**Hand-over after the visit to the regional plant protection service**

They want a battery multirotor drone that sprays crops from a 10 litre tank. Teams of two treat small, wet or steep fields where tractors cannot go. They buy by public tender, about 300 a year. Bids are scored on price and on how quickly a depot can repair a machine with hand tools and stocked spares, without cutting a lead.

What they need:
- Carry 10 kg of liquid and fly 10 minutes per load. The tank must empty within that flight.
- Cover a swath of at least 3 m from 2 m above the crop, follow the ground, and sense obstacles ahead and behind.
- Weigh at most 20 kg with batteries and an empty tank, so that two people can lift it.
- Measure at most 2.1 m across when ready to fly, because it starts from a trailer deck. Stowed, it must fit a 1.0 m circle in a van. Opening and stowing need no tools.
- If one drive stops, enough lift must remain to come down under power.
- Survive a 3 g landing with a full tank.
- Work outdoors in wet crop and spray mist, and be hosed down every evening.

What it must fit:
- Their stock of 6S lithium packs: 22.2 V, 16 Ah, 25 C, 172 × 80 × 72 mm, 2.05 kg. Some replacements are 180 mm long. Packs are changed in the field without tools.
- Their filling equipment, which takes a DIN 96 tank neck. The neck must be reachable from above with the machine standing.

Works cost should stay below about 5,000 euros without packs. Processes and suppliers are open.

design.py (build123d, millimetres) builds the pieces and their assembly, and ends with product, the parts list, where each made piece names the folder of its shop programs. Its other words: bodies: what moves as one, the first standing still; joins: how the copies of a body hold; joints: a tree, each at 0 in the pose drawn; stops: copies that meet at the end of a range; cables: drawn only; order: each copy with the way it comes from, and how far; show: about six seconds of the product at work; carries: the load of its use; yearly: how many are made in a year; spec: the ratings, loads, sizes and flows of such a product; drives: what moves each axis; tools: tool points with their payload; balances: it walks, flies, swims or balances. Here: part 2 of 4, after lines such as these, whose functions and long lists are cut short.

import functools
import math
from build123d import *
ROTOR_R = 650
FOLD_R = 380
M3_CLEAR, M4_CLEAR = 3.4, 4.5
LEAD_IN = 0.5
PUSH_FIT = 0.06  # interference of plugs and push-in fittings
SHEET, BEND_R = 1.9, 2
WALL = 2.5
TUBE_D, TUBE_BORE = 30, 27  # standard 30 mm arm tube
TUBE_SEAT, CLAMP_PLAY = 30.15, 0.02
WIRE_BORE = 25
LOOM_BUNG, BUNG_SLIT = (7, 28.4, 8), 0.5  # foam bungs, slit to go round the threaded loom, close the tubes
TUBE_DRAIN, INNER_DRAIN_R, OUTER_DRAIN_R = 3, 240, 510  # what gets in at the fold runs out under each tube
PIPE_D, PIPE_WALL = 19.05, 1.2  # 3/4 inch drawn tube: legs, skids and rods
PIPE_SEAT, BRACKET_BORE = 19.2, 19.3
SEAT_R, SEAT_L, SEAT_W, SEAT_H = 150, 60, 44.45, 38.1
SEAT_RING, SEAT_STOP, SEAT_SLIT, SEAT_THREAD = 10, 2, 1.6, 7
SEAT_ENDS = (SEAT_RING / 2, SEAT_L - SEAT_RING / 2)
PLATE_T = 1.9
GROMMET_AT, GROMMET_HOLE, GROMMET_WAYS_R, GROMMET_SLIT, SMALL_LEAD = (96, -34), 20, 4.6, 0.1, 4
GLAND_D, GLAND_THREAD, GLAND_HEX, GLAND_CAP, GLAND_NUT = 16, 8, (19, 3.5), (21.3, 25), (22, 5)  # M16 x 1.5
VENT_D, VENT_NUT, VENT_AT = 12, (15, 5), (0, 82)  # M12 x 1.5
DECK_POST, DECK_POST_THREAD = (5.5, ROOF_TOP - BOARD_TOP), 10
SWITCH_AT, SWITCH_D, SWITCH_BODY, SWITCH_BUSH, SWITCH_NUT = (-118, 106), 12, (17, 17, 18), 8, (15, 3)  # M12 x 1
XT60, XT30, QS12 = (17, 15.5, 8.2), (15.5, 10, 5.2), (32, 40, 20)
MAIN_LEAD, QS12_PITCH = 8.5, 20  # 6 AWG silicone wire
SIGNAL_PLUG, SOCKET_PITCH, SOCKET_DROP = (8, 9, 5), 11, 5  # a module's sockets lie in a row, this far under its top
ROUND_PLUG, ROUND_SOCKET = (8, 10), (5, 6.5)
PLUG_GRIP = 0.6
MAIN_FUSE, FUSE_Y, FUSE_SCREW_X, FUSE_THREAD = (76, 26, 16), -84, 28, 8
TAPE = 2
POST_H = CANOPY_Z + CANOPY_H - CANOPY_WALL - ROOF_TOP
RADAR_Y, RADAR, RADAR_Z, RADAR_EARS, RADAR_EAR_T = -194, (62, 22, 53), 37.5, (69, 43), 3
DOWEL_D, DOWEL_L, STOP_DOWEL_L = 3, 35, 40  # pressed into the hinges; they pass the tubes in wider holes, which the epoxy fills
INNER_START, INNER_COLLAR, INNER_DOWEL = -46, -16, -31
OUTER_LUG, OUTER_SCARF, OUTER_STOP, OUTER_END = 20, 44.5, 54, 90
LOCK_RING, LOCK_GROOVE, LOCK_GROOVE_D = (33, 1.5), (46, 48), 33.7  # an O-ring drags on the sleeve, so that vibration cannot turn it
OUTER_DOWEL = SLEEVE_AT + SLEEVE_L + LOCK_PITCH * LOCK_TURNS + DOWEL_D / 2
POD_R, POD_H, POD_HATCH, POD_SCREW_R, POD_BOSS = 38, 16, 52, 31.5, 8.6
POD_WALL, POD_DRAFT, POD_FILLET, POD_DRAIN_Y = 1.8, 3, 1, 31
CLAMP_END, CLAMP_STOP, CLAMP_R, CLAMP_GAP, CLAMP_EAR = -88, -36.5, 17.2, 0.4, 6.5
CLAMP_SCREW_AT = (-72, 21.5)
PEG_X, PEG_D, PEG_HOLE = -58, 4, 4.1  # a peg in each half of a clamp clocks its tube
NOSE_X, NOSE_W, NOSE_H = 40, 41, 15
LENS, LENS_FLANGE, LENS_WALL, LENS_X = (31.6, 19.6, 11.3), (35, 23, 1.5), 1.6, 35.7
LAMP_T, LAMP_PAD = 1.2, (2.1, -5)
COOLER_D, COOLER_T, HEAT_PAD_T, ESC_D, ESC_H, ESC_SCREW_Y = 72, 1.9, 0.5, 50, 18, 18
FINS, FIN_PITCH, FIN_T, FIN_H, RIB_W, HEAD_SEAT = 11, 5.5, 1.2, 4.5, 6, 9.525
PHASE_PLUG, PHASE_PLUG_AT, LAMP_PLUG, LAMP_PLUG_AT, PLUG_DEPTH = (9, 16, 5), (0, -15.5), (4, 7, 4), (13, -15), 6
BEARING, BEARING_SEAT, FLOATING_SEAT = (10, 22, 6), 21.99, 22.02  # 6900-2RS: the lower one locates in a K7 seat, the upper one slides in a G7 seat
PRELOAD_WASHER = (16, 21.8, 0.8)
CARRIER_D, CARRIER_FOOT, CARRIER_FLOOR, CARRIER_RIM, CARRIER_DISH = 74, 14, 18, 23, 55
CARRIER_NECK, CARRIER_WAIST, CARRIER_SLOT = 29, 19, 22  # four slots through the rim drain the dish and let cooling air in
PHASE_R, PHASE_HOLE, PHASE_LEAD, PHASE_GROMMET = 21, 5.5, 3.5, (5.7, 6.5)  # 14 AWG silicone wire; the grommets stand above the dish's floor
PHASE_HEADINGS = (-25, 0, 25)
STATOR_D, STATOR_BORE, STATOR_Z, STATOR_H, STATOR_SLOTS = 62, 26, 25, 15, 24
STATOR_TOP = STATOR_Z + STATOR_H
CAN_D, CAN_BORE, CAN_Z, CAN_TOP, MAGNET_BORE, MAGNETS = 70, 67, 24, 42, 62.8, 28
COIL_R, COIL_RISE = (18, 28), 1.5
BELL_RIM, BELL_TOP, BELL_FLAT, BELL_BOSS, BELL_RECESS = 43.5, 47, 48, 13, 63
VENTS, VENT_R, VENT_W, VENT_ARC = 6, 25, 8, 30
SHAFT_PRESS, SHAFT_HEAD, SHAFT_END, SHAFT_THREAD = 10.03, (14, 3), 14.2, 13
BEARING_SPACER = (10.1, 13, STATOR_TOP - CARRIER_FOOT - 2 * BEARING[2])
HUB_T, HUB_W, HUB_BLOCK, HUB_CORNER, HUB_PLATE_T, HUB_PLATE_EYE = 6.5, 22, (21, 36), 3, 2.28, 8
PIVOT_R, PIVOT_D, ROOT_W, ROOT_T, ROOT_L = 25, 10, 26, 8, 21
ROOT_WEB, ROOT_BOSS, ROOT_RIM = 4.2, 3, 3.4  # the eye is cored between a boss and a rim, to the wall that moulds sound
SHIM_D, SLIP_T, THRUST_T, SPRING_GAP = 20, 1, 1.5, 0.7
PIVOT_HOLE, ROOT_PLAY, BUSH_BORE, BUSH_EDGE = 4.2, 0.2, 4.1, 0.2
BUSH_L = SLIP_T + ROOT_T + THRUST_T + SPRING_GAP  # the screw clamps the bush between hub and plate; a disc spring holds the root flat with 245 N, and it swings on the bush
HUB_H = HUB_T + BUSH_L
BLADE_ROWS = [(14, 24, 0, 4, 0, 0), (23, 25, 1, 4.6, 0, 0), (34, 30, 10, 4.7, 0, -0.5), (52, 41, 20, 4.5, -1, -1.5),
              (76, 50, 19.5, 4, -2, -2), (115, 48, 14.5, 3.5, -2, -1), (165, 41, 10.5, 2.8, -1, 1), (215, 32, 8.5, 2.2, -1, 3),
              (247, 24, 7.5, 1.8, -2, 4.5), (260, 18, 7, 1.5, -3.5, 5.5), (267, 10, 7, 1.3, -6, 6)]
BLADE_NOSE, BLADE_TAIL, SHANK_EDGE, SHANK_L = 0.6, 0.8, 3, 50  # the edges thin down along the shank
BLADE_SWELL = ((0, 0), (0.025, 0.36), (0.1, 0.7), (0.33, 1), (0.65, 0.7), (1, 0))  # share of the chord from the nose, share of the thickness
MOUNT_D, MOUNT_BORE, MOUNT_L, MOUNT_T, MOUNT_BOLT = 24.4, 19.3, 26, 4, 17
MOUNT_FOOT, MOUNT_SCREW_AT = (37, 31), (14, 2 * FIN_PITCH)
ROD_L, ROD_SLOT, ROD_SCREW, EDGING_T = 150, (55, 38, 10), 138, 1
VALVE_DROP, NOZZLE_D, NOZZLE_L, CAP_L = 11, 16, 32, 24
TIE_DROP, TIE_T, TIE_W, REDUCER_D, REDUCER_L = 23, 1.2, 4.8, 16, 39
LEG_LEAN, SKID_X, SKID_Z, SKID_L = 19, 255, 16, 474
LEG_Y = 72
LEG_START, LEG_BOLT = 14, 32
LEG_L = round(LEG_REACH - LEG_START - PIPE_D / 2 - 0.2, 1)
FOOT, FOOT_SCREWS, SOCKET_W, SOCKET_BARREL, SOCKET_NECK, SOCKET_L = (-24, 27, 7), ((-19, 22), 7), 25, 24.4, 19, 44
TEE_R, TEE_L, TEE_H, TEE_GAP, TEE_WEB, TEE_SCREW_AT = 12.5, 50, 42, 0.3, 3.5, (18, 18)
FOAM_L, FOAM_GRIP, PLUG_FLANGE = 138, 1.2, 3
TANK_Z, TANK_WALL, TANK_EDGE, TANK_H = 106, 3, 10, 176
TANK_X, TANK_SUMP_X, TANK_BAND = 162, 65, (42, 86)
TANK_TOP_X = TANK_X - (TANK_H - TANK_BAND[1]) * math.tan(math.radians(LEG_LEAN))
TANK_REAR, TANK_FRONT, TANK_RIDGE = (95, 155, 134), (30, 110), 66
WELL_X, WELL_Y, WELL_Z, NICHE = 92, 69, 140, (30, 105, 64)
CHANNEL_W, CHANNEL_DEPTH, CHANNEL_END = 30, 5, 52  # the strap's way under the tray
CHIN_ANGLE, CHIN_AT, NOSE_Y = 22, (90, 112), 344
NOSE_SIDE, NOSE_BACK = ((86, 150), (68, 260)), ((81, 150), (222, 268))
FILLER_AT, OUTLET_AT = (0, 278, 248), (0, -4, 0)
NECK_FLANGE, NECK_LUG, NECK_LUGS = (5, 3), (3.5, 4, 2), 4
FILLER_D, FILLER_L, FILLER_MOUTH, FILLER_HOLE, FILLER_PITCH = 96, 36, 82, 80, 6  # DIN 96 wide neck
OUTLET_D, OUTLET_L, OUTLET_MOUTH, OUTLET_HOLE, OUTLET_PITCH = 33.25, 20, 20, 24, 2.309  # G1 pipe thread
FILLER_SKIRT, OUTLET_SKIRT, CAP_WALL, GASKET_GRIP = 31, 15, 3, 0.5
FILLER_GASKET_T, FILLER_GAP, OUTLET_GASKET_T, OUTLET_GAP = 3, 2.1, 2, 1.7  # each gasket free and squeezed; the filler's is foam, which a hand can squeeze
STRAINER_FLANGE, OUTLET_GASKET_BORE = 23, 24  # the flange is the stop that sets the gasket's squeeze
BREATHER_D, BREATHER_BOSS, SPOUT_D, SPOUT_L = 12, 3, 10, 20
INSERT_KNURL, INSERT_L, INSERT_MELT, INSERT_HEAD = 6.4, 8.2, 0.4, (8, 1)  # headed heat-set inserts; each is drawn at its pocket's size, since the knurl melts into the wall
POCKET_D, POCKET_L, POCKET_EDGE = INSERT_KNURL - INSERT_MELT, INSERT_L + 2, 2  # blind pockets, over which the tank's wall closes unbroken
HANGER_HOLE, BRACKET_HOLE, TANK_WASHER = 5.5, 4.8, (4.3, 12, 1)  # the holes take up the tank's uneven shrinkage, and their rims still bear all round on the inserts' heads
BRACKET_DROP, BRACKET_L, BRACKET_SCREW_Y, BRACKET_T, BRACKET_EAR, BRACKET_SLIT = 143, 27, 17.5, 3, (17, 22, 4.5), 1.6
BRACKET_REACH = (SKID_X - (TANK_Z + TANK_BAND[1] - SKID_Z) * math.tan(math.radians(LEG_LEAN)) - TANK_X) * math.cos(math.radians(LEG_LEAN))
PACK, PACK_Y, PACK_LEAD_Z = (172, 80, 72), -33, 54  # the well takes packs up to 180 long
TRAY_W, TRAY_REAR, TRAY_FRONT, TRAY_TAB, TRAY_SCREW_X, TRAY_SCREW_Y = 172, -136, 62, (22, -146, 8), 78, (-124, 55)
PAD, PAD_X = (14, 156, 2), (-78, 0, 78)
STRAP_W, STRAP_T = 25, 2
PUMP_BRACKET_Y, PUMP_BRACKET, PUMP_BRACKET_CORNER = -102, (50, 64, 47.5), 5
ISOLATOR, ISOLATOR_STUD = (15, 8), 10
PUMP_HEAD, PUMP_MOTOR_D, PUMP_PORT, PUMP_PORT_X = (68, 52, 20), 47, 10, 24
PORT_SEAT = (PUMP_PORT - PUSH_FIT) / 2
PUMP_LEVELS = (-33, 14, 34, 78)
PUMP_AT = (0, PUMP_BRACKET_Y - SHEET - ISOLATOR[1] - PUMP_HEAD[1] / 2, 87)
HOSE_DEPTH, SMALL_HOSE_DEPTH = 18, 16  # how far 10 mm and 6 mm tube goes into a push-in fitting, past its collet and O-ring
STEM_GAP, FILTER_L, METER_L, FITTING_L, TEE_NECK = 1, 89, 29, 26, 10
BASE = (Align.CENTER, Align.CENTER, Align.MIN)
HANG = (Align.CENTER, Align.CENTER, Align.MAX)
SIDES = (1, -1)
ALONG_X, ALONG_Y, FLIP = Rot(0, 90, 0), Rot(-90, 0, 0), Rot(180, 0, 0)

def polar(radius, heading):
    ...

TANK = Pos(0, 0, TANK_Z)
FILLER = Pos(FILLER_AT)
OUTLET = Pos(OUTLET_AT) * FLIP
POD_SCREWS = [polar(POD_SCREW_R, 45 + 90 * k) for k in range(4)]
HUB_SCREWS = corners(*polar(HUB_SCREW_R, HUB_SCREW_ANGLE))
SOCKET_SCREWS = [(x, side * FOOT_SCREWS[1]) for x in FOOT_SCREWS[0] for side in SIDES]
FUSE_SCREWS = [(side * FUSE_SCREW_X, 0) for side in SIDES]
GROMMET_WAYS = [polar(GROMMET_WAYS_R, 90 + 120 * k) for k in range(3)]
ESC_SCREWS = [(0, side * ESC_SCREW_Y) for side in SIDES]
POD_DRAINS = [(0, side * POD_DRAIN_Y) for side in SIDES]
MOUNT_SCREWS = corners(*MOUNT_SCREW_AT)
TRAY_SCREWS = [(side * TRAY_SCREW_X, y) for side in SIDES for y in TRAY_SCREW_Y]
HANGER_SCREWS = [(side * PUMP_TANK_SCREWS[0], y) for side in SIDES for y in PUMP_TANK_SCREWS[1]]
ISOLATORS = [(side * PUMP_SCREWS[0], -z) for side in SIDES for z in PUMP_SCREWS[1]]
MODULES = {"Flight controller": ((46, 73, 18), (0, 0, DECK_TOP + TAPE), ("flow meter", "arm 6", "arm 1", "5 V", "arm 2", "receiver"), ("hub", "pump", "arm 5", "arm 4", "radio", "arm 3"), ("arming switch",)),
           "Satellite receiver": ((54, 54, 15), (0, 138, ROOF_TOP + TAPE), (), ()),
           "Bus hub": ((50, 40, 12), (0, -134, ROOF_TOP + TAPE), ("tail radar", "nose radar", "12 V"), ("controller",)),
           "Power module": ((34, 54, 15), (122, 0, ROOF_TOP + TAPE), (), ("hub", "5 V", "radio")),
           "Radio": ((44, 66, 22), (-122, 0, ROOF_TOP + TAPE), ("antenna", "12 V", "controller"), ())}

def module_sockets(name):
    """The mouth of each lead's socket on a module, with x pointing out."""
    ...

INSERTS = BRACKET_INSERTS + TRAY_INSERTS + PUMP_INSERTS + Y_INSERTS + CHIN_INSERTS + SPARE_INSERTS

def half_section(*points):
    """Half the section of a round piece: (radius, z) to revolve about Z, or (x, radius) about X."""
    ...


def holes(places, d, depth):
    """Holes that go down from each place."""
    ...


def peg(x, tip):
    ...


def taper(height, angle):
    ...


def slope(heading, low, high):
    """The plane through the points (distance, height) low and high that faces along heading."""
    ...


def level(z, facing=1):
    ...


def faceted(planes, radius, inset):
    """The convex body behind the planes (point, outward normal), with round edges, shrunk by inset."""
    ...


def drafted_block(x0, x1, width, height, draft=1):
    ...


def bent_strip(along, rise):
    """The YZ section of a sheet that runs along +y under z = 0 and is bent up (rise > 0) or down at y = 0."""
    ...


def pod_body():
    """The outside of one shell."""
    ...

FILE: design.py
def pod_room():
    """The hollow of one shell, with the screws' bosses and the ribs behind the lamp board left standing."""
    height, nose = POD_H - POD_WALL, NOSE_H - POD_WALL
    with BuildPart() as room:
        Cone(POD_R - POD_WALL, POD_R - POD_WALL - taper(height, POD_DRAFT), height, align=BASE)
        fillet(room.edges().sort_by(Axis.Z)[-1], POD_FILLET)
        add(drafted_block(POD_R / 2, NOSE_X - POD_WALL, NOSE_W - 2 * POD_WALL, nose, POD_DRAFT))
        with BuildSketch(), PolarLocations(POD_SCREW_R + POD_BOSS / 2, len(POD_SCREWS), 45):
            SlotCenterToCenter(POD_BOSS, POD_BOSS)
        extrude(amount=height, taper=-POD_DRAFT, mode=Mode.SUBTRACT)
        with BuildSketch(), Locations((LENS_X - LAMP_T - 1.5, 0)), GridLocations(0, NOSE_W - 2 * POD_WALL - 2.8, 1, 2):
            Rectangle(1.6, 3.6)
        extrude(amount=nose, taper=-POD_DRAFT, mode=Mode.SUBTRACT)
    return room.part


def make_pod_shell():
    """Two of these castings, one turned over, close round the tube, the controller and the lamp. They carry the motor and take the controller's heat into the rotor's wash."""
    room, seat = POD_H - POD_WALL, (TUBE_D + CLAMP_PLAY) / 2
    with BuildPart() as shell:
        add(pod_body())
        add(pod_room(), mode=Mode.SUBTRACT)
        add(drafted_block(NOSE_X - 2 * WALL, NOSE_X + WALL, LENS[0] + 1.4, LENS[1] / 2 + 0.2, POD_DRAFT + 1), mode=Mode.SUBTRACT)
        revolve(half_section((CLAMP_END - 1, 0), (CLAMP_END - 1, seat), (CLAMP_STOP - 0.15, seat), (CLAMP_STOP, WIRE_BORE / 2), (CLAMP_STOP + 0.8, 0)), Axis.X, mode=Mode.SUBTRACT)
        with Locations((CLAMP_STOP + 5, 0, 0)):
            Cylinder(WIRE_BORE / 2 - 1, 14, rotation=(0, 90, 0), mode=Mode.SUBTRACT)
        with Locations(*POD_SCREWS):
            Cone(M4_CLEAR / 2 + taper(POD_H, POD_DRAFT), M4_CLEAR / 2, POD_H, align=BASE, mode=Mode.SUBTRACT)
        with Locations((0, 0, room)):
            Cone(POD_HATCH / 2 + 0.2, POD_HATCH / 2, POD_WALL, align=BASE, mode=Mode.SUBTRACT)
            with Locations(*POD_DRAINS):  # in the upper shell the motor's flange covers them
                Cone(M4_CLEAR / 2 + 0.2, M4_CLEAR / 2, POD_WALL, align=BASE, mode=Mode.SUBTRACT)
        peg(PEG_X, TUBE_BORE / 2)
        with Locations((CLAMP_END - 1, 0, 0)):  # the clamp's halves stand apart, so that the screws squeeze the tube
            Box(-POD_R - CLAMP_END - 3, 2 * POD_R, CLAMP_GAP, align=(Align.MIN, Align.CENTER, Align.MIN), mode=Mode.SUBTRACT)
        with Locations(*[(CLAMP_SCREW_AT[0], side * CLAMP_SCREW_AT[1], CLAMP_GAP) for side in SIDES]):
            Cone(M3_CLEAR / 2 + taper(CLAMP_EAR, POD_DRAFT), M3_CLEAR / 2, CLAMP_EAR, align=BASE, mode=Mode.SUBTRACT)
    return shell.part


def make_lamp_lens():
    top = LENS_FLANGE[2] + LENS[2]
    with BuildPart() as lens:
        with BuildSketch(Plane.XY.offset(LENS_FLANGE[2])):
            RectangleRounded(*LENS[:2], 4)
        extrude(amount=LENS[2], taper=4)
        fillet(lens.edges().group_by(Axis.Z)[-1], 2.6)
        with BuildSketch():
            RectangleRounded(*LENS_FLANGE[:2], 2)
        extrude(amount=LENS_FLANGE[2], taper=2)
        with BuildSketch():
            RectangleRounded(LENS[0] - 2 * LENS_WALL + 0.2, LENS[1] - 2 * LENS_WALL + 0.2, 4 - LENS_WALL)
        extrude(amount=top - LENS_WALL, taper=4, mode=Mode.SUBTRACT)
        fillet(lens.edges().filter_by_position(Axis.Z, top - LENS_WALL - 0.01, top - LENS_WALL + 0.01), 1)
    return lens.part


def make_lamp_board():
    with BuildPart() as board:
        Box(*LENS_FLANGE[:2], LAMP_T, align=BASE)
    return board.part


def fin_section():
    """The extrusion, seen along the arm: a base with fins under it, and two ribs for the drop rod's screws."""
    with BuildSketch(Plane.YZ) as section:
        Rectangle(COOLER_D + 2, COOLER_T, align=(Align.CENTER, Align.MIN))
        with GridLocations(FIN_PITCH, 0, FINS, 1):
            Rectangle(FIN_T, FIN_H, align=(Align.CENTER, Align.MAX))
        with GridLocations(2 * MOUNT_SCREW_AT[1], 0, 2, 1):
            Rectangle(RIB_W, FIN_H, align=(Align.CENTER, Align.MAX))
    return section.sketch


def make_cooling_plate():
    with BuildPart() as plate:
        extrude(fin_section(), COOLER_D, both=True)
        Cylinder(COOLER_D / 2, 4 * FIN_H, mode=Mode.INTERSECT)
        for places, d in ((POD_SCREWS, M4_CLEAR), (ESC_SCREWS, M3_CLEAR)):
            holes([(*at, COOLER_T) for at in places], d, COOLER_T)
            holes(places, HEAD_SEAT, FIN_H)
        holes([(*at, COOLER_T) for at in POD_DRAINS], M4_CLEAR, COOLER_T)
        holes([(*at, COOLER_T) for at in MOUNT_SCREWS], 3, COOLER_T + FIN_H)
    return plate.part


def make_heat_pad():
    with BuildPart() as pad:
        Cylinder(ESC_D / 2, HEAT_PAD_T, align=BASE)
        holes([(*at, HEAT_PAD_T) for at in ESC_SCREWS], M3_CLEAR, HEAT_PAD_T)
    return pad.part


# ---- Motor
def bearing_seat(end, way, d, depth):
    """A bearing's seat as (radius, z), from its mouth to the waist behind it."""
    return [(d / 2 + 0.3, end), (d / 2, end + way * 0.3), (d / 2, end + way * depth), (CARRIER_WAIST / 2, end + way * depth)]


LOWER_SEAT = bearing_seat(CARRIER_FOOT, 1, BEARING_SEAT, BEARING[2])
UPPER_SEAT = bearing_seat(STATOR_TOP, -1, FLOATING_SEAT, BEARING[2] + PRELOAD_WASHER[2])
CARRIER_ABOVE = [(STATOR_BORE / 2 - 0.42, STATOR_TOP), (STATOR_BORE / 2 - 0.02, STATOR_TOP - 0.4), (STATOR_BORE / 2 - 0.02, STATOR_Z), (CARRIER_NECK / 2, STATOR_Z),
                 (CARRIER_NECK / 2, CARRIER_RIM), (CARRIER_D / 2 - 1.5, CARRIER_RIM), (CARRIER_D / 2, CARRIER_RIM - 1.5)]
CARRIER_BELOW = [(POD_HATCH / 2 - 0.1 - LEAD_IN, CARRIER_FOOT), (POD_HATCH / 2 - 0.1, CARRIER_FOOT + LEAD_IN), (POD_HATCH / 2 - 0.1, POD_H), (CARRIER_D / 2, POD_H)]


def carrier_dish():
    """The room under the windings, with its slots between the screws."""
    with BuildSketch(Plane.XY.offset(CARRIER_FLOOR)) as dish:
        Circle(CARRIER_DISH / 2)
        for heading in (0, 90):
            RectangleRounded(CARRIER_D + CARRIER_SLOT / 2, CARRIER_SLOT, CARRIER_SLOT / 4, rotation=heading)
        Circle(CARRIER_NECK / 2, mode=Mode.SUBTRACT)
    return dish.sketch


def make_stator_carrier():
    with BuildPart() as carrier:
        revolve(half_section(*CARRIER_ABOVE, *CARRIER_BELOW[::-1], *LOWER_SEAT, *UPPER_SEAT[::-1]))
        extrude(carrier_dish(), CARRIER_RIM - CARRIER_FLOOR, mode=Mode.SUBTRACT)
        holes([(*at, CARRIER_RIM) for at in POD_SCREWS], 4, CARRIER_RIM)
        holes([(*polar(PHASE_R, heading), CARRIER_FLOOR) for heading in PHASE_HEADINGS], PHASE_HOLE, CARRIER_FLOOR)
    return carrier.part


BELL_ABOVE = [(BELL_FLAT / 2, BELL_TOP), (CAN_D / 2, BELL_RIM)]
BELL_BELOW = [(CAN_BORE / 2 - 0.32, STATOR_TOP), (CAN_BORE / 2 - 0.02, STATOR_TOP + 0.3), (CAN_BORE / 2 - 0.02, CAN_TOP), (CAN_D / 2, CAN_TOP)]


def bell_vents():
    with BuildSketch(Plane.XY.offset(CAN_TOP)) as vents:
        for k in range(VENTS):
            with BuildLine(mode=Mode.PRIVATE) as vent:
                CenterArc((0, 0), VENT_R, 360 / VENTS * k - VENT_ARC / 2, VENT_ARC)
            SlotArc(vent.wire(), VENT_W)
    return vents.sketch


def make_rotor_bell():
    r = BEARING[0] / 2
    with BuildPart() as bell:
        revolve(half_section((r, BELL_TOP - LEAD_IN), (r + LEAD_IN, BELL_TOP), *BELL_ABOVE, *BELL_BELOW[::-1], (r, STATOR_TOP)))
        with BuildSketch(Plane.XY.offset(STATOR_TOP)):
            Circle(BELL_RECESS / 2)
            Circle(BELL_BOSS / 2, mode=Mode.SUBTRACT)
        extrude(amount=CAN_TOP - STATOR_TOP, mode=Mode.SUBTRACT)
        extrude(bell_vents(), BELL_TOP - CAN_TOP, mode=Mode.SUBTRACT)
        holes([(*at, BELL_TOP) for at in HUB_SCREWS], 3, BELL_TOP - CAN_TOP)
    return bell.part


SHAFT_OUTSIDE = [(BEARING[0] / 2 - LEAD_IN, SHAFT_END), (BEARING[0] / 2, SHAFT_END + LEAD_IN), (BEARING[0] / 2, STATOR_TOP), (SHAFT_PRESS / 2, STATOR_TOP + 0.3),
                 (SHAFT_PRESS / 2, BELL_TOP), (SHAFT_HEAD[0] / 2 - 0.02, BELL_TOP), (SHAFT_HEAD[0] / 2 - 0.02, BELL_TOP + SHAFT_HEAD[1] - LEAD_IN), (SHAFT_HEAD[0] / 2 - 0.02 - LEAD_IN, BELL_TOP + SHAFT_HEAD[1])]


def make_motor_shaft():
    with BuildPart() as shaft:
        revolve(half_section((0, SHAFT_END), *SHAFT_OUTSIDE, (0, BELL_TOP + SHAFT_HEAD[1])))
        holes([Pos(0, 0, SHAFT_END) * FLIP], 6, SHAFT_THREAD)
    return shaft.part


# ---- Propeller
def hub_outline():
    with BuildSketch() as outline:
        SlotCenterToCenter(2 * PIVOT_R, HUB_W)
        RectangleRounded(*HUB_BLOCK, HUB_CORNER)
        fillet([v for v in outline.vertices() if abs(abs(v.X) - HUB_BLOCK[0] / 2) + abs(abs(v.Y) - HUB_W / 2) < 0.01], 3.5)
        with Locations(*HUB_SCREWS):
            Circle(M3_CLEAR / 2, mode=Mode.SUBTRACT)
    return outline.sketch


def make_propeller_hub():
    with BuildPart() as hub:
        extrude(hub_outline(), HUB_T)
        with BuildSketch(Plane.XY.offset(HUB_T)):
            RectangleRounded(*HUB_BLOCK, HUB_CORNER)
        extrude(amount=HUB_H - HUB_T)
        holes([(*at, HUB_H) for at in HUB_SCREWS], M3_CLEAR, HUB_H)
        holes([(0, 0, HUB_H)], SHAFT_HEAD[0], HUB_H)
        holes([(side * PIVOT_R, 0, HUB_T) for side in SIDES], 4, HUB_T)
    return hub.part


def make_hub_plate():
    with BuildPart() as plate:
        extrude(hub_outline(), HUB_PLATE_T)
        holes([(side * PIVOT_R, 0, HUB_PLATE_T) for side in SIDES], PIVOT_HOLE, HUB_PLATE_T)
        holes([(0, 0, HUB_PLATE_T)], HUB_PLATE_EYE, HUB_PLATE_T)
    return plate.part


def turned_sleeve(bore, outside, length):
    with BuildPart() as sleeve:
        Cylinder(outside / 2, length, align=BASE)
        chamfer(sleeve.edges().filter_by(GeomType.CIRCLE), BUSH_EDGE)
        holes([(0, 0, length)], bore, length)
    return sleeve.part


def make_blade_bush():
    return turned_sleeve(BUSH_BORE, PIVOT_D, BUSH_L)


def make_bearing_spacer():
    """Between the inner rings, so that the end screw does not load the balls."""
    return turned_sleeve(*BEARING_SPACER)


def blade_plane(row):
    """The plane of one section: its x runs along the chord to the leading edge."""
    x, _, twist, _, sweep, rise = row
    return Plane((x, sweep, rise), x_dir=(0, *polar(1, twist)), z_dir=(1, 0, 0))


def blade_section(row):
    chord, thickness = row[1], row[3]
    out = min((row[0] - BLADE_ROWS[0][0]) / SHANK_L, 1)
    back = 0.5 + 0.4 * out  # the share of the thickness that lies above the chord
    nose, tail = (SHANK_EDGE + (edge - SHANK_EDGE) * out for edge in (BLADE_NOSE, BLADE_TAIL))
    with BuildSketch(blade_plane(row)) as section:
        with BuildLine():
            for way, share in ((1, back), (-1, 1 - back)):
                swell = (thickness - nose) * share
                Spline([(chord * (0.5 - at), way * ((nose + (tail - nose) * at) / 2 + swell * full)) for at, full in BLADE_SWELL])
            Line((chord / 2, -nose / 2), (chord / 2, nose / 2))
            Line((-chord / 2, -tail / 2), (-chord / 2, tail / 2))
        make_face()
    return section.sketch


def root_outline(width, length):
    with BuildSketch() as outline:
        Circle(width / 2)
        Rectangle(length, width, align=(Align.MIN, Align.CENTER))
    return outline.sketch


def blade_root():
    eye = (PIVOT_D + ROOT_PLAY) / 2
    with BuildPart() as root:
        extrude(root_outline(ROOT_W, ROOT_L), ROOT_T / 2, both=True)
        with BuildSketch(*[Plane.XY.offset(side * ROOT_T / 2) for side in SIDES]):
            add(root_outline(ROOT_W - 2 * ROOT_RIM, ROOT_L))
            Circle(eye + ROOT_BOSS, mode=Mode.SUBTRACT)
        extrude(amount=(ROOT_T - ROOT_WEB) / 2, both=True, mode=Mode.SUBTRACT)
        with BuildSketch(Plane.XZ):  # the rim runs out into the shank
            for side in SIDES:
                Polygon(*[(SHIM_D / 2, side * ROOT_T / 2), (ROOT_L, side * ROOT_WEB / 2), (ROOT_L, side * ROOT_T / 2)][::side], align=None)
        extrude(amount=ROOT_W, both=True, mode=Mode.SUBTRACT)
        holes([(0, 0, ROOT_T / 2)], 2 * eye, ROOT_T)
    return root.part


@functools.cache
def make_anticlockwise_blade():
    with BuildPart() as blade:
        loft([blade_section(row) for row in BLADE_ROWS])
        add(blade_root())
    return blade.part


def make_clockwise_blade():
    with BuildPart() as blade:
        mirror(make_anticlockwise_blade(), Plane.XZ)
    return blade.part


# ---- Drop rod
def make_rod_mount():
    with BuildPart() as mount:
        with BuildSketch():
            RectangleRounded(*MOUNT_FOOT, 4.5)
        extrude(amount=-MOUNT_T, taper=2)
        Cone(MOUNT_D / 2 - taper(MOUNT_L - MOUNT_BOLT, 0.6), MOUNT_D / 2 + taper(MOUNT_BOLT, 0.6), MOUNT_L, align=HANG)
        with Locations((0, 0, -MOUNT_T)):
            Cone(MOUNT_BORE / 2 + taper(MOUNT_L - MOUNT_T, 0.5), MOUNT_BORE / 2, MOUNT_L - MOUNT_T, align=HANG, mode=Mode.SUBTRACT)
        holes(MOUNT_SCREWS, M3_CLEAR, MOUNT_T)
        holes([Pos(MOUNT_D, 0, -MOUNT_BOLT) * ALONG_X], M3_CLEAR, 2 * MOUNT_D)
    return mount.part


def pipe(length, d=PIPE_D, bore=PIPE_D - 2 * PIPE_WALL):
    """A tube that hangs from z = 0."""
    Cylinder(d / 2, length, align=HANG)
    Cylinder(bore / 2, length, align=HANG, mode=Mode.SUBTRACT)


def make_drop_rod():
    with BuildPart() as rod:
        pipe(ROD_L)
        holes([Pos(PIPE_D, 0, MOUNT_T - MOUNT_BOLT) * ALONG_X], M3_CLEAR, 2 * PIPE_D)
        holes([Pos(0, -PIPE_D, -ROD_SCREW) * Rot(90, 0, 0)], M3_CLEAR, PIPE_D)
        with BuildSketch(Plane.YZ), Locations((0, -ROD_SLOT[0])):  # the hose enters here
            SlotOverall(*ROD_SLOT[1:], rotation=90)
        extrude(amount=-PIPE_D, mode=Mode.SUBTRACT)
    return rod.part


# ---- Landing gear
SOCKET_FOOT = Rot(0, LEG_LEAN, 0)


def socket_side(length):
    """The foot and the neck, seen along the skid: the leg hangs along -z, and the foot leans to meet the lower plate."""
    with BuildSketch(Plane.XZ) as side:
        with Locations(Rot(0, 0, -LEG_LEAN) * Pos(FOOT[0], 0)):
            Rectangle(FOOT[1] - FOOT[0], FOOT[2], align=(Align.MIN, Align.MAX))
        edge = taper(SOCKET_W / 2, LEG_LEAN)
        Polygon((-SOCKET_W / 2, edge - 1), (-SOCKET_W / 2, -length), (SOCKET_W / 2, -length), (SOCKET_W / 2, -edge - 1), align=None)
        fillet([v for v in side.vertices() if abs(abs(v.X) - SOCKET_W / 2) < 0.01 and v.Y > 0.01 - length], 3.3)
    return side.sketch


def make_leg_socket():
    with BuildPart() as socket:
        extrude(socket_side(SOCKET_NECK), SOCKET_W / 2, both=True)
        with Locations((0, 0, -SOCKET_NECK)):
            Cylinder(SOCKET_BARREL / 2, SOCKET_L - SOCKET_NECK, align=HANG)
        r = PIPE_SEAT / 2
        revolve(half_section((0, -LEG_START), (r, -LEG_START), (r, LEAD_IN - SOCKET_L), (r + LEAD_IN, -SOCKET_L), (0, -SOCKET_L)), mode=Mode.SUBTRACT)
        holes([SOCKET_FOOT * Pos(at) for at in SOCKET_SCREWS], 4, FOOT[2] + 3)
        holes([Pos(0, SOCKET_W, -LEG_BOLT) * ALONG_Y], M3_CLEAR, 2 * SOCKET_W)
    return socket.part


def make_leg():
    with BuildPart() as leg:
        pipe(LEG_L)
        holes([Pos(0, PIPE_D, LEG_START - LEG_BOLT) * ALONG_Y], M3_CLEAR, 2 * PIPE_D)
    return leg.part


def make_skid():
    with BuildPart() as skid:
        pipe(SKID_L)
        holes([Pos(PIPE_D, 0, side * LEG_Y - SKID_L / 2) * ALONG_X for side in SIDES], PEG_HOLE, 2 * PIPE_D)
    return skid.part


def make_skid_sleeve():
    with BuildPart() as sleeve:
        pipe(FOAM_L, 2 * SKID_Z, PIPE_D - FOAM_GRIP)
    return sleeve.part


def tee_body():
    """The outside of one half: the skid lies along x and the leg along +y."""
    with BuildPart() as tee:
        revolve(half_section((-TEE_L / 2, 0), (-TEE_L / 2, TEE_R), (TEE_L / 2, TEE_R), (TEE_L / 2, 0)), Axis.X)
        revolve(Rot(0, 0, 90) * half_section((0, 0), (0, TEE_R - 0.2), (TEE_H, TEE_R - 0.2), (TEE_H, 0)), Axis.Y)
        with BuildSketch() as web:
            Polygon((1 - TEE_L / 2, 5), (TEE_L / 2 - 1, 5), (TEE_L / 2 - 1, TEE_SCREW_AT[1] + 3), (9, TEE_H - 3), (-9, TEE_H - 3), (1 - TEE_L / 2, TEE_SCREW_AT[1] + 3), align=None)
            fillet(web.vertices().group_by(Axis.Y)[1], 5)
        extrude(amount=TEE_GAP + TEE_WEB, taper=2)
        add(Pos(0, 0, TEE_GAP) * Rot(0, 0, 90) * drafted_block(-TEE_H, TEE_H - 0.1, TEE_L - 0.2, 2 * TEE_R, 3.5), mode=Mode.INTERSECT)
    return tee.part


def make_tee_half():
    with BuildPart() as tee:
        add(tee_body())
        Cylinder((PIPE_D + CLAMP_PLAY) / 2, 2 * TEE_L, rotation=(0, 90, 0), mode=Mode.SUBTRACT)
        holes([Pos(0, TEE_H + 1, 0) * ALONG_Y], PIPE_D + CLAMP_PLAY, TEE_H - 3)
        peg(0, PIPE_D / 2 - 2)
        holes([(side * TEE_SCREW_AT[0], TEE_SCREW_AT[1], TEE_GAP + TEE_WEB) for side in SIDES], M3_CLEAR, TEE_WEB)
    return tee.part


# ---- Tank
def bracket_section():
    with BuildSketch() as section:
        Circle(BRACKET_BORE / 2 + 2.5)
        Rectangle(BRACKET_REACH, 4, align=(Align.MAX, Align.CENTER))
        Rectangle(BRACKET_EAR[1], BRACKET_SLIT + 2 * BRACKET_EAR[2], align=(Align.MIN, Align.CENTER))
        with Locations((-BRACKET_REACH, 0)):
            Rectangle(BRACKET_T, 2 * BRACKET_SCREW_Y + 12, align=(Align.MIN, Align.CENTER))
        fillet([v for v in section.vertices() if abs(abs(v.Y) - 2) < 0.01], 2)
        Circle(BRACKET_BORE / 2, mode=Mode.SUBTRACT)
    return section.sketch


def make_tank_bracket():
    with BuildPart() as bracket:
        extrude(bracket_section(), BRACKET_L / 2, both=True)
        Box(BRACKET_EAR[1], BRACKET_SLIT, BRACKET_L, align=(Align.MIN, Align.CENTER, Align.CENTER), mode=Mode.SUBTRACT)
        holes([Pos(BRACKET_T - BRACKET_REACH, side * BRACKET_SCREW_Y, 0) * ALONG_X for side in SIDES], BRACKET_HOLE, BRACKET_T)
        holes([Pos(BRACKET_EAR[0], 0, 0) * ALONG_Y], M3_CLEAR, PIPE_D)
        holes([Pos(BRACKET_EAR[0], 0, 0) * Rot(90, 0, 0)], 3, PIPE_D)
    return bracket.part


def insert_pocket(inset):
    """An insert's pocket with the seat of its head, grown by inset: the wall that closes over it, and is a little thicker at its foot."""
    r, depth = POCKET_D / 2 + inset, POCKET_L + inset
    with BuildPart() as pocket:
        revolve(half_section((0, 0), (r + inset / 4, 0), (r, -depth), (0, -depth)))
        fillet(pocket.edges().sort_by(Axis.Z)[0], POCKET_EDGE + inset)
        Cylinder(INSERT_HEAD[0] / 2, INSERT_HEAD[1], align=HANG)
    return pocket.part


NOSE_CHIN = (CHIN_AT, (NOSE_Y, CHIN_AT[1] + taper(NOSE_Y - CHIN_AT[0], CHIN_ANGLE)))


@functools.cache
def tank_body(inset):
    """The tank as a solid, shrunk by inset."""
    flank = [(TANK_SUMP_X, 0), (TANK_X, TANK_BAND[0]), (TANK_X, TANK_BAND[1]), (TANK_TOP_X, TANK_H)]
    belly = [slope(h, low, high) for h in (0, 180) for low, high in zip(flank, flank[1:])] + [level(0, -1), level(TANK_H)]
    belly += [slope(270, (TANK_REAR[0], 0), (TANK_REAR[1], TANK_RIDGE)), slope(270, (TANK_REAR[1], TANK_RIDGE), (TANK_REAR[2], TANK_H))]
    belly += [slope(90, (TANK_FRONT[0], 0), (TANK_FRONT[1], TANK_RIDGE)), slope(90, (TANK_FRONT[1], TANK_RIDGE), (TANK_FRONT[1], TANK_H))]
    well = [slope(h, (WELL_X, WELL_Z), (WELL_X + 2, TANK_H)) for h in (0, 180)] + [slope(90, (WELL_Y, WELL_Z), (WELL_Y + 9, TANK_H)), level(WELL_Z, -1)]
    floor = WELL_Z - CHANNEL_DEPTH
    channel = [slope(h, (end, floor), (end + CHANNEL_DEPTH, WELL_Z)) for h, end in ((0, CHANNEL_W / 2), (90, CHANNEL_END), (180, CHANNEL_W / 2))] + [level(floor, -1), level(WELL_Z + CHANNEL_DEPTH)]
    niche = [slope(h, (NICHE[0] + 2, 0), (NICHE[0], NICHE[2])) for h in (0, 180)] + [slope(90, (-NICHE[1], 0), (-NICHE[1], NICHE[2])), level(NICHE[2])]
    nose = [slope(h, *NOSE_SIDE) for h in (0, 180)] + [slope(90, *NOSE_CHIN), slope(270, *[(-y, z) for y, z in NOSE_BACK])]
    nose += [level(FILLER_AT[2]), slope(90, NOSE_CHIN[1], (NOSE_Y, FILLER_AT[2])), slope(270, (-WELL_Y - 14, 0), (-WELL_Y - 14, 1))]
    with BuildPart() as body:
        add(faceted(belly, TANK_EDGE, inset))
        add(faceted(well, 7, -inset), mode=Mode.SUBTRACT)
        fillet(body.edges(Select.NEW), 6 - inset)
        add(faceted(niche, 5, -inset), mode=Mode.SUBTRACT)
        fillet(body.edges(Select.NEW), 4 - inset)
        add(faceted(nose, TANK_EDGE, inset))
        fillet(body.edges(Select.NEW), 2 + inset)
        add(faceted(channel, 2, -inset), mode=Mode.SUBTRACT)
        add([TANK.inverse() * place * insert_pocket(inset) for place in INSERTS], mode=Mode.SUBTRACT)
    return body.part


def make_tank():
    """Each tank is rinsed, and with its necks on is tried for leaks under water with air at 0.2 bar."""
    with BuildPart() as tank:
        add(tank_body(0))
        add(tank_body(TANK_WALL), mode=Mode.SUBTRACT)
        holes([FILLER], FILLER_HOLE, 2 * TANK_WALL)
        holes([OUTLET], OUTLET_HOLE, 2 * TANK_WALL)
    return tank.part


def make_filler_gasket():
    return ring(FILLER_MOUTH, FILLER_D + GASKET_GRIP, FILLER_GASKET_T)


def make_outlet_gasket():
    return ring(OUTLET_GASKET_BORE, OUTLET_D + GASKET_GRIP, OUTLET_GASKET_T)

def tray_outline():
    with BuildSketch() as outline:
        with Locations((0, (TRAY_FRONT + TRAY_REAR) / 2)):
            RectangleRounded(TRAY_W, TRAY_FRONT - TRAY_REAR, 8)
        with Locations(*TRAY_SCREWS):
            Circle(HANGER_HOLE / 2, mode=Mode.SUBTRACT)
        with Locations(*[(0, PACK_Y + side * (PACK[1] + STRAP_T / 2)) for side in SIDES]):
            SlotOverall(STRAP_W + 8, 6, mode=Mode.SUBTRACT)
        for side in SIDES:  # air for the packs
            with Locations((side * 46, PACK_Y)), GridLocations(0, 16, 1, 9):
                SlotOverall(58, 7, rotation=side * 25, mode=Mode.SUBTRACT)
    return outline.sketch


def make_battery_tray():
    with BuildPart() as tray:
        extrude(tray_outline(), -SHEET)
        extrude(Pos(0, TRAY_TAB[1], 0) * bent_strip(TRAY_REAR - TRAY_TAB[1], -TRAY_TAB[2] - SHEET), TRAY_TAB[0] / 2, both=True)
    return tray.part


def make_pump_bracket():
    with BuildPart() as bracket:
        extrude(bent_strip(PUMP_BRACKET[1], -PUMP_BRACKET[2]), PUMP_BRACKET[0] / 2, both=True)
        fillet(bracket.edges().filter_by(Axis.Z).group_by(Axis.Y)[-1] + bracket.edges().filter_by(Axis.Y).group_by(Axis.Z)[0], PUMP_BRACKET_CORNER)
        holes(HANGER_SCREWS, HANGER_HOLE, SHEET)
        holes([Pos(x, 0, z) * ALONG_Y for x, z in ISOLATORS], M4_CLEAR, SHEET)
    return bracket.part


# ---- Bought parts
def key_socket(top, across, depth):
    with BuildSketch(Plane.XY.offset(top)) as socket:
        RegularPolygon(across / 2, 6, major_radius=False)
    extrude(socket.sketch, -depth, mode=Mode.SUBTRACT)


def cap_screw(d, length):
    head, key = {3: (5.5, 2.5), 4: (7, 3)}[d]
    with BuildPart() as screw:
        revolve(half_section((0, -length), (0.38 * d, -length), (d / 2, 0.12 * d - length), (d / 2, 0), (head / 2, 0), (head / 2, 0.9 * d), (0.45 * head, d), (0, d)))
        key_socket(d, key, 0.55 * d)
    return screw.part


def button_screw(d, length):
    head, key = {3: (5.7, 2), 4: (7.6, 2.5), 6: (10.5, 4)}[d]
    with BuildPart() as screw:
        revolve(half_section((0, -length), (0.38 * d, -length), (d / 2, 0.12 * d - length), (d / 2, 0), (head / 2, 0), (head / 2, 0.08 * d), (0.44 * head, 0.24 * d), (0.65 * key, 0.55 * d), (0, 0.55 * d)))
        key_socket(0.55 * d, key, 0.33 * d)
    return screw.part


def lock_nut(d):
    across, flats, height = {3: (5.5, 2.4, 4), 4: (7, 3.2, 5)}[d]
    with BuildPart() as nut:
        hexagon(across, flats)
        with Locations((0, 0, flats)):
            Cone(across / 2 - 0.15, across / 2 - 0.55, height - flats, align=BASE)
        holes([(0, 0, height)], d, height)
    return nut.part


def ring(bore, outside, height):
    with BuildPart() as part:
        Cylinder(outside / 2, height, align=BASE)
        holes([(0, 0, height)], bore, height)
    return part.part


def round_part(*points):
    with BuildPart() as part:
        revolve(half_section(*points))
    return part.part


def dowel(length):
    with BuildPart() as pin:
        Cylinder(DOWEL_D / 2, length, align=BASE)
        chamfer(pin.edges().filter_by(GeomType.CIRCLE), 0.3)
    return pin.part


def make_lock_ring():
    with BuildPart() as cord:
        Torus((LOCK_GROOVE_D + LOCK_RING[1]) / 2, LOCK_RING[1] / 2)
    return cord.part


def hexagon(across, height):
    with BuildSketch() as outline:
        RegularPolygon(across / 2, 6, major_radius=False)
    extrude(outline.sketch, height)


def make_gland():
    r, neck, (cap, length) = GLAND_D / 2, 7.6, GLAND_CAP
    with BuildPart() as gland:
        hexagon(*GLAND_HEX)
        revolve(half_section((0, -GLAND_THREAD), (r, -GLAND_THREAD), (r, 0), (neck, 0), (neck, 5.5), (cap / 2, 5.5), (cap / 2, length - 6), (neck, length), (0, length)))
        Cylinder(MAIN_LEAD / 2, 4 * length, mode=Mode.SUBTRACT)
    return gland.part


def gland_nut(d, size):
    with BuildPart() as nut:
        hexagon(*size)
        holes([(0, 0, size[1])], d, size[1])
    return nut.part


def make_vent_plug():
    with BuildPart() as plug:
        hexagon(17, 6)
        chamfer(plug.edges().group_by(Axis.Z)[-1], 1)
        Cylinder(VENT_D / 2, GLAND_THREAD, align=HANG)
        holes([(0, 0, 3)], 6, GLAND_THREAD + 3)
    return plug.part


def make_arming_switch():
    """Its body stands in the bay, and its lever hangs under the lower plate."""
    with BuildPart() as switch:
        Box(*SWITCH_BODY, align=BASE)
        Cylinder(SWITCH_D / 2, SWITCH_BUSH, align=HANG)
        with Locations(Pos(0, 0, 2 - SWITCH_BUSH) * Rot(10, 0, 0)):
            Cylinder(2.5, 14, align=HANG)
    return switch.part


def make_grommet():
    """Each way is slit to the rim, so that the grommet goes round leads that have their plugs on; the floor's hole squeezes the slits shut."""
    r = GROMMET_HOLE / 2
    with BuildPart() as grommet:
        revolve(half_section((0, -2), (r + 2.5, -2), (r + 2.5, 0), (r, 0), (r, PLATE_T), (r + 1.2, PLATE_T), (r, PLATE_T + 3), (0, PLATE_T + 3)))
        with BuildSketch(), PolarLocations(GROMMET_WAYS_R, len(GROMMET_WAYS), 90):
            Circle(SMALL_LEAD / 2)
            Rectangle(r, GROMMET_SLIT, align=(Align.MIN, Align.CENTER))
        extrude(amount=r, both=True, mode=Mode.SUBTRACT)
    return grommet.part


INNER_TUBE_R, OUTER_TUBE_R, OUTER_TUBE_END = SEAT_R + SEAT_STOP, FOLD_R + OUTER_STOP, ROTOR_R + CLAMP_STOP - 0.5
# start, end, cross holes as (place, diameter), drain
INNER_TUBE = (INNER_TUBE_R, FOLD_R + INNER_COLLAR, [(SEAT_R + SEAT_ENDS[1], M3_CLEAR), (FOLD_R + INNER_DOWEL, M3_CLEAR)], INNER_DRAIN_R)
OUTER_TUBE = (OUTER_TUBE_R, OUTER_TUBE_END, [(FOLD_R + OUTER_DOWEL, M3_CLEAR), (ROTOR_R + PEG_X, PEG_HOLE)], OUTER_DRAIN_R)
BUNG_R = (SEAT_R + SEAT_L, OUTER_TUBE_END - LOOM_BUNG[2])  # the inner bung lies outboard of the cross screw, so that its holes are on the dry side


def arm_tube(start, end, cross_holes, drain):
    with BuildPart() as tube:
        revolve(half_section((0, TUBE_BORE / 2), (0, TUBE_D / 2), (end - start, TUBE_D / 2), (end - start, TUBE_BORE / 2)), Axis.X)
        for r, d in cross_holes:
            holes([(r - start, 0, TUBE_D)], d, 2 * TUBE_D)
        holes([(drain - start, 0, 0)], TUBE_DRAIN, TUBE_D)
    return tube.part


def make_stator():
    with BuildPart() as stator:
        with BuildSketch(Plane.XY.offset(STATOR_Z)):
            Circle(STATOR_D / 2)
            with PolarLocations(STATOR_D / 2, STATOR_SLOTS, 180 / STATOR_SLOTS):
                Rectangle(STATOR_D - 2 * COIL_R[0], 1.4, mode=Mode.SUBTRACT)
            Circle(STATOR_BORE / 2, mode=Mode.SUBTRACT)
        extrude(amount=STATOR_H)
        with BuildSketch(Plane.XY.offset(STATOR_Z - COIL_RISE)), PolarLocations(sum(COIL_R) / 2, STATOR_SLOTS):
            Trapezoid(5.6, COIL_R[1] - COIL_R[0], 83, rotation=90)
        extrude(amount=STATOR_H + 2 * COIL_RISE)
    return stator.part


def make_magnet_ring():
    with BuildPart() as rotor:
        with BuildSketch(Plane.XY.offset(STATOR_Z)):
            Circle(CAN_D / 2 - 1)
            Circle(MAGNET_BORE / 2, mode=Mode.SUBTRACT)
            with PolarLocations(MAGNET_BORE / 2, MAGNETS):
                Rectangle(CAN_BORE - MAGNET_BORE - 0.4, 1.2, mode=Mode.SUBTRACT)
        extrude(amount=STATOR_H - 0.2)
        add(Pos(0, 0, CAN_Z) * ring(CAN_BORE, CAN_D, CAN_TOP - CAN_Z))
    return rotor.part


def keyed_nose(size, grip=0):
    with BuildSketch() as nose:
        Rectangle(size[0] - 1.2 + grip, size[1] - 1.2 + grip)
        chamfer(nose.vertices().group_by(Axis.Y)[-1], size[0] / 5)
    return nose.sketch


def make_speed_controller():
    """Its two sockets face up, and are reached through the top of the pod."""
    with BuildPart() as controller:
        Cylinder(ESC_D / 2, ESC_H, align=BASE)
        chamfer(controller.edges().sort_by(Axis.Z)[-1], 1)
        holes([Pos(at) * FLIP for at in ESC_SCREWS], 3, 7)
        for size, at in ((PHASE_PLUG, PHASE_PLUG_AT), (LAMP_PLUG, LAMP_PLUG_AT)):
            extrude(Pos(*at, ESC_H) * keyed_nose(size), -PLUG_DEPTH - 0.5, mode=Mode.SUBTRACT)
    return controller.part


def angle_plug(size):
    with BuildPart() as plug:
        Box(*size, align=BASE)
        extrude(keyed_nose(size, PUSH_FIT), -PLUG_DEPTH)
    return plug.part


def socket_body(length, width, height):
    """A keyed socket whose mouth lies at x = 0 and faces +x."""
    with BuildPart() as socket:
        Box(length, width, height, align=(Align.MAX, Align.CENTER, Align.CENTER))
        extrude(plug_nose(width, height), -0.45 * length, mode=Mode.SUBTRACT)
    return socket.part


def plug_nose(width, height):
    with BuildSketch(Plane.YZ) as nose:
        Rectangle(width - 1.6, height - 1.6)
        chamfer(nose.vertices().group_by(Axis.X)[-1], height / 4)
    return nose.sketch


def plug_body(length, width, height):
    with BuildPart() as plug:
        Box(PLUG_GRIP * length, width, height, align=(Align.MIN, Align.CENTER, Align.CENTER))
        extrude(plug_nose(width + PUSH_FIT, height + PUSH_FIT), -0.43 * length)
    return plug.part


def round_plug():
    with BuildPart() as plug:
        nose, grip = (ROUND_SOCKET[0] + PUSH_FIT) / 2, ROUND_PLUG[0] / 2
        revolve(half_section((LEAD_IN - ROUND_SOCKET[1], 0), (LEAD_IN - ROUND_SOCKET[1], nose), (0, nose), (0, grip), (ROUND_PLUG[1], grip - 1), (ROUND_PLUG[1], 0)), Axis.X)
    return plug.part


def make_module(name):
    length, width, height = MODULES[name][0]
    with BuildPart() as module:
        with BuildSketch():
            RectangleRounded(length, width, 4) if length != width else Circle(length / 2)
        extrude(amount=height)
        chamfer(module.edges().group_by(Axis.Z)[-1], 1.5)
        for lead, place in module_sockets(name).items():
            if lead == "antenna":
                holes([place * ALONG_X], *ROUND_SOCKET)
            else:
                extrude(place * plug_nose(*SIGNAL_PLUG[1:]), -0.45 * SIGNAL_PLUG[0], mode=Mode.SUBTRACT)
        if name == "Radio":  # its fan
            with BuildSketch(Plane.XY.offset(height)):
                Circle(15)
                Circle(6, mode=Mode.SUBTRACT)
                with PolarLocations(10, 7):
                    Rectangle(14, 1.2, rotation=30, mode=Mode.SUBTRACT)
            extrude(amount=-6, mode=Mode.SUBTRACT)
    return module.part


def make_main_fuse():
    with BuildPart() as holder:
        with BuildSketch():
            RectangleRounded(*MAIN_FUSE[:2], 4)
        extrude(amount=-MAIN_FUSE[2])
        chamfer(holder.edges().group_by(Axis.Z)[0], 2)
        holes(FUSE_SCREWS, 3, FUSE_THREAD)
    return holder.part


def make_foam_tape():
    with BuildPart() as tape:
        Box(30, 36, TAPE, align=HANG)
    return tape.part


POST_STUD = 8


def make_canopy_post():
    with BuildPart() as post:
        with BuildSketch():
            RegularPolygon(3, 6, major_radius=False)
        extrude(amount=POST_H)
        Cylinder(1.5, POST_STUD, align=HANG)
        holes([(0, 0, POST_H)], 3, 8)
    return post.part


def make_deck_post():
    with BuildPart() as post:
        hexagon(*DECK_POST)
        holes([Pos(0, 0, DECK_POST[1]), FLIP], 3, DECK_POST_THREAD)
    return post.part


def make_obstacle_radar():
    with BuildPart() as radar:
        Box(*RADAR, align=(Align.CENTER, Align.MAX, Align.CENTER))
        fillet(radar.edges().filter_by(Axis.Y), 3)
        chamfer(radar.edges().group_by(Axis.Y)[0], 1.5)
        with BuildSketch(Plane.XZ):
            with GridLocations(0, RADAR_EARS[1], 1, 2):
                SlotCenterToCenter(RADAR_EARS[0], 8)
            with GridLocations(*RADAR_EARS, 2, 2):
                Circle(M3_CLEAR / 2, mode=Mode.SUBTRACT)
        extrude(amount=RADAR_EAR_T)
    return radar.part


def hanging_module(size, y, screws, *sockets):
    with BuildPart() as module:
        with BuildSketch(), Locations((0, y)):
            RectangleRounded(*size[:2], 6)
        extrude(amount=-size[2])
        chamfer(module.edges().group_by(Axis.Z)[0], 4)
        holes(screws, 3, 7)
        for place in sockets:
            holes([place * ALONG_X], *ROUND_SOCKET)
    return module.part


def make_slot_edging():
    with BuildPart() as edging:
        for inner, outer, margin in ((PIPE_D / 2 - PIPE_WALL, PIPE_D / 2, 0), (PIPE_D / 2, PIPE_D / 2 + EDGING_T, 2 * EDGING_T)):
            with BuildPart():
                with BuildSketch(Plane.YZ):
                    SlotOverall(ROD_SLOT[1] + margin, ROD_SLOT[2] + margin, rotation=90)
                    SlotOverall(ROD_SLOT[1] - 2 * EDGING_T, ROD_SLOT[2] - 2 * EDGING_T, rotation=90, mode=Mode.SUBTRACT)
                extrude(amount=-PIPE_D)
                Cylinder(outer, ROD_L, mode=Mode.INTERSECT)
                Cylinder(inner, ROD_L, mode=Mode.SUBTRACT)
    return edging.part


NOZZLE_SPIGOT = 18
NOZZLE_TOP = NOZZLE_SPIGOT + SMALL_HOSE_DEPTH


def make_nozzle_body():
    r = PIPE_D / 2 - PIPE_WALL - 0.1
    with BuildPart() as body:
        revolve(half_section((1.5, NOZZLE_SPIGOT), (3, NOZZLE_SPIGOT), (3, NOZZLE_TOP), (5.5, NOZZLE_TOP), (5.5, NOZZLE_SPIGOT), (r - 1, NOZZLE_SPIGOT), (r, NOZZLE_SPIGOT - 1), (r, 0), (PIPE_D / 2, 0),
                             (PIPE_D / 2, -3), (NOZZLE_D / 2, -4), (NOZZLE_D / 2, -NOZZLE_L - 8), (1.5, -NOZZLE_L - 8)))
        with Locations((0, 0, -VALVE_DROP)):  # the drip valve and its nut
            add(Rot(0, -90, 0) * round_part((0, 5), (7.5, 5), (7.5, 14), (12, 14), (12, 26), (10, 28), (7, 28), (7, 40), (5, 42), (0, 42)))
        holes([Pos(0, -PIPE_D / 2, ROD_L - ROD_SCREW) * Rot(90, 0, 0)], 3, 7)
    return body.part


def make_nozzle_cap():
    r = (NOZZLE_D - PUSH_FIT) / 2
    with BuildPart() as cap:
        revolve(half_section((r, 0), (12, 0), (13.5, -2), (13.5, -17), (10, -CAP_L), (5, -CAP_L), (5, -12), (r, -12)))
        with Locations((0, 0, -10)), PolarLocations(14, 2):  # wings for the quarter turn
            Box(5, 5, 15)
    return cap.part


def make_cable_tie(d, other_d, distance):
    def loop(margin):
        with BuildSketch() as outline:
            Circle(d / 2 + margin)
            with Locations((0, -distance)):
                Circle(other_d / 2 + margin)
            lean = math.degrees(math.asin((d - other_d) / 2 / distance))
            upper, lower = polar(d / 2 + margin, -lean), polar(other_d / 2 + margin, -lean)
            Polygon(upper, (-upper[0], upper[1]), (-lower[0], lower[1] - distance), (lower[0], lower[1] - distance), align=None)
        return outline.sketch
    with BuildPart() as tie:
        extrude(loop(TIE_T), TIE_W / 2, both=True)
        with Locations((0, d / 2 + 2, 0)):
            Box(6, 3.6, TIE_W + 1.6)
        extrude(loop(0), TIE_W, both=True, mode=Mode.SUBTRACT)
    return tie.part


def make_plug_tie():
    reach = PIPE_D / 2 + QS12[2]
    with BuildPart() as tie:
        for margin, mode in ((TIE_T, Mode.ADD), (0, Mode.SUBTRACT)):
            with BuildSketch():
                Circle(PIPE_D / 2 + margin)
                Polygon((0, PIPE_D / 2 + margin), (0, -PIPE_D / 2 - margin), (PIPE_D / 2, -QS12[1] / 2 - margin), (reach + margin, -QS12[1] / 2 - margin),
                        (reach + margin, QS12[1] / 2 + margin), (PIPE_D / 2, QS12[1] / 2 + margin), align=None)
            extrude(amount=TIE_W / 2, both=True, mode=mode)
    return tie.part


def make_battery():
    with BuildPart() as pack:
        Box(*PACK, align=BASE)
        fillet(pack.edges().filter_by(Axis.X), 10)
        chamfer(pack.faces().filter_by(Axis.X).edges(), 3)
    return pack.part


def make_battery_pad():
    with BuildPart() as pad:
        Box(*PAD, align=HANG)
    return pad.part


BUCKLE, BUCKLE_Z, MONITOR, MONITOR_AT = (31, 6, 28), 50, (18, 9, 26), (-27, 44)


def make_battery_strap():
    with BuildPart() as strap:
        for margin, mode in ((STRAP_T, Mode.ADD), (0, Mode.SUBTRACT)):
            with BuildSketch(Plane.YZ) as loop:
                with Locations((0, (PACK[2] - SHEET - PAD[2]) / 2)):
                    Rectangle(2 * (PACK[1] + margin), PACK[2] + SHEET + PAD[2] + 2 * margin)
                fillet(loop.vertices().group_by(Axis.Y)[-1], 10 + margin)
            extrude(amount=STRAP_W / 2, both=True, mode=mode)
    return strap.part


def make_clip_on(size):
    with BuildPart() as part:
        Box(*size, align=(Align.CENTER, Align.MAX, Align.CENTER))
        fillet(part.edges().filter_by(Axis.Y), 4)
        with Locations((0, -size[1], 0)):
            Box(size[0] - 8, 3, size[2] / 3, mode=Mode.SUBTRACT)
    return part.part


def screw_cap(d, skirt, ribs, rib_r):
    """A ribbed cap whose floor, where the gasket lies, is z = 0."""
    r, height = d / 2 + CAP_WALL, skirt + CAP_WALL
    with BuildPart() as cap:
        with Locations((0, 0, -skirt)):
            Cone(r + taper(height, 1), r, height, align=BASE)
        fillet(cap.edges().sort_by(Axis.Z)[-1], CAP_WALL)
        with Locations((0, 0, -skirt)), PolarLocations(r - 0.2, ribs):
            Cone(rib_r, rib_r - taper(skirt, 1.5), skirt - 1, align=BASE)
        holes([(0, 0, 0)], d, skirt)
    return cap.part


def tank_neck(d, length, mouth, hole):
    """A threaded neck whose flange is welded to the wall at z = 0; the welder spins it by the lugs."""
    rim, pilot = d / 2 + NECK_FLANGE[0], hole / 2 - 2
    with BuildPart() as neck:
        revolve(half_section((pilot, -TANK_WALL), (hole / 2, -TANK_WALL), (hole / 2, 0), (rim, 0), (rim - 1, NECK_FLANGE[1]), (d / 2, NECK_FLANGE[1]), (d / 2, length - 1), (d / 2 - 1, length),
                             (mouth / 2, length), (mouth / 2, 8), (pilot, 2)))
        with Locations((0, 0, NECK_FLANGE[1])), PolarLocations(d / 2 + NECK_LUG[0] / 2 - 0.5, NECK_LUGS):
            Box(*NECK_LUG, align=BASE)
    return neck.part


def make_tank_insert():
    with BuildPart() as insert:
        Cylinder(POCKET_D / 2, INSERT_L, align=HANG)
        Cylinder(INSERT_HEAD[0] / 2, INSERT_HEAD[1], align=HANG)
        holes([(0, 0, 0)], 4, INSERT_L)
    return insert.part


def make_filler_cap():
    with BuildPart() as cap:
        add(screw_cap(FILLER_D, FILLER_SKIRT, 18, 2.4))
        with Locations((0, 0, CAP_WALL)):
            Cone(BREATHER_D / 2 + 3, BREATHER_D / 2 + 2.7, BREATHER_BOSS, align=BASE)
        holes([(0, 0, CAP_WALL + BREATHER_BOSS)], BREATHER_D, CAP_WALL + BREATHER_BOSS)
    return cap.part


def make_outlet_cap():
    top = CAP_WALL + SPOUT_L
    with BuildPart() as cap:
        add(screw_cap(OUTLET_D, OUTLET_SKIRT, 10, 1.8))
        with Locations((0, 0, CAP_WALL)):
            Cylinder(SPOUT_D / 2, SPOUT_L, align=BASE)
        Cone(3.6, 3.4, top, align=BASE, mode=Mode.SUBTRACT)
    return cap.part


def make_pump():
    bottom, head, motor, top = PUMP_LEVELS
    with BuildPart() as pump:
        with BuildSketch(Plane.XY.offset(bottom)):
            RectangleRounded(46, PUMP_HEAD[1], 8)
        extrude(amount=head - bottom)
        with BuildSketch(Plane.XY.offset(head)):
            RectangleRounded(*PUMP_HEAD[:2], 14)
        extrude(amount=PUMP_HEAD[2])
        revolve(half_section((0, motor), (PUMP_MOTOR_D / 2 + 2, motor), (PUMP_MOTOR_D / 2, motor + 4), (PUMP_MOTOR_D / 2, top - 2), (PUMP_MOTOR_D / 2 - 2, top), (0, top)))
        Cylinder(9, 2 * PUMP_PORT_X, rotation=(0, 90, 0))
        Cylinder(3.5, 2 * PUMP_PORT_X, rotation=(0, 90, 0), mode=Mode.SUBTRACT)
        holes([Rot(0, side * 90, 0) * Pos(0, 0, PUMP_PORT_X) for side in SIDES], 2 * PORT_SEAT, HOSE_DEPTH)
        with Locations(*[Pos(x, -PUMP_HEAD[1] / 2, z) * Rot(90, 0, 0) for x, z in ((-19, 29), (19, 29), (-14, 9), (14, 9), (0, -8))]):  # the head's screws
            Cylinder(3, 2, align=BASE)
        add(pump_rotor(0.3), mode=Mode.SUBTRACT)
        holes([Pos(x, PUMP_HEAD[1] / 2, TANK_Z - PUMP_AT[2] + z) * ALONG_Y for x, z in ISOLATORS], 4, ISOLATOR_STUD + 2)
    return pump.part


def pump_rotor(play):
    """The motor's rotor with its shaft and wobble plate."""
    _, head, motor, top = PUMP_LEVELS
    return round_part((0, head + 6 - play), (18 + play, head + 6 - play), (18 + play, head + 12 + play), (3 + play / 6, head + 12 + play), (3 + play / 6, motor + 8 - play), (12 + play, motor + 8 - play),
                      (12 + play, top - 10 + play), (3 + play / 6, top - 10 + play), (3 + play / 6, top), (0, top))


def fitting(*branches, d=18):
    """A push-in fitting for 10 mm hose: each branch is a place, with z pointing out, and a length."""
    with BuildPart() as body:
        Sphere(d / 2 - 1)
        for place, length in branches:
            add(place * round_part((0, 0), (d / 2 - 1.5, 0), (d / 2 - 1.5, 5), (d / 2, 7), (d / 2, length - 3), (6, length - 3), (6, length - 1.5), (d / 2, length - 1.5), (d / 2, length), (0, length)))
        Sphere(3.7, mode=Mode.SUBTRACT)
        for place, length in branches:
            add(place * round_part((0, 0), (3.5, 0), (3.5, length - HOSE_DEPTH), (PORT_SEAT, length - HOSE_DEPTH), (PORT_SEAT, length), (0, length)), mode=Mode.SUBTRACT)
    return body.part


STEM = [(-STEM_GAP - HOSE_DEPTH, 3.5), (-STEM_GAP - HOSE_DEPTH, PUMP_PORT / 2), (0, PUMP_PORT / 2)]  # as (x, radius): it goes into a push-in socket
FILTER_INLET = (FILTER_L - 12, 30)
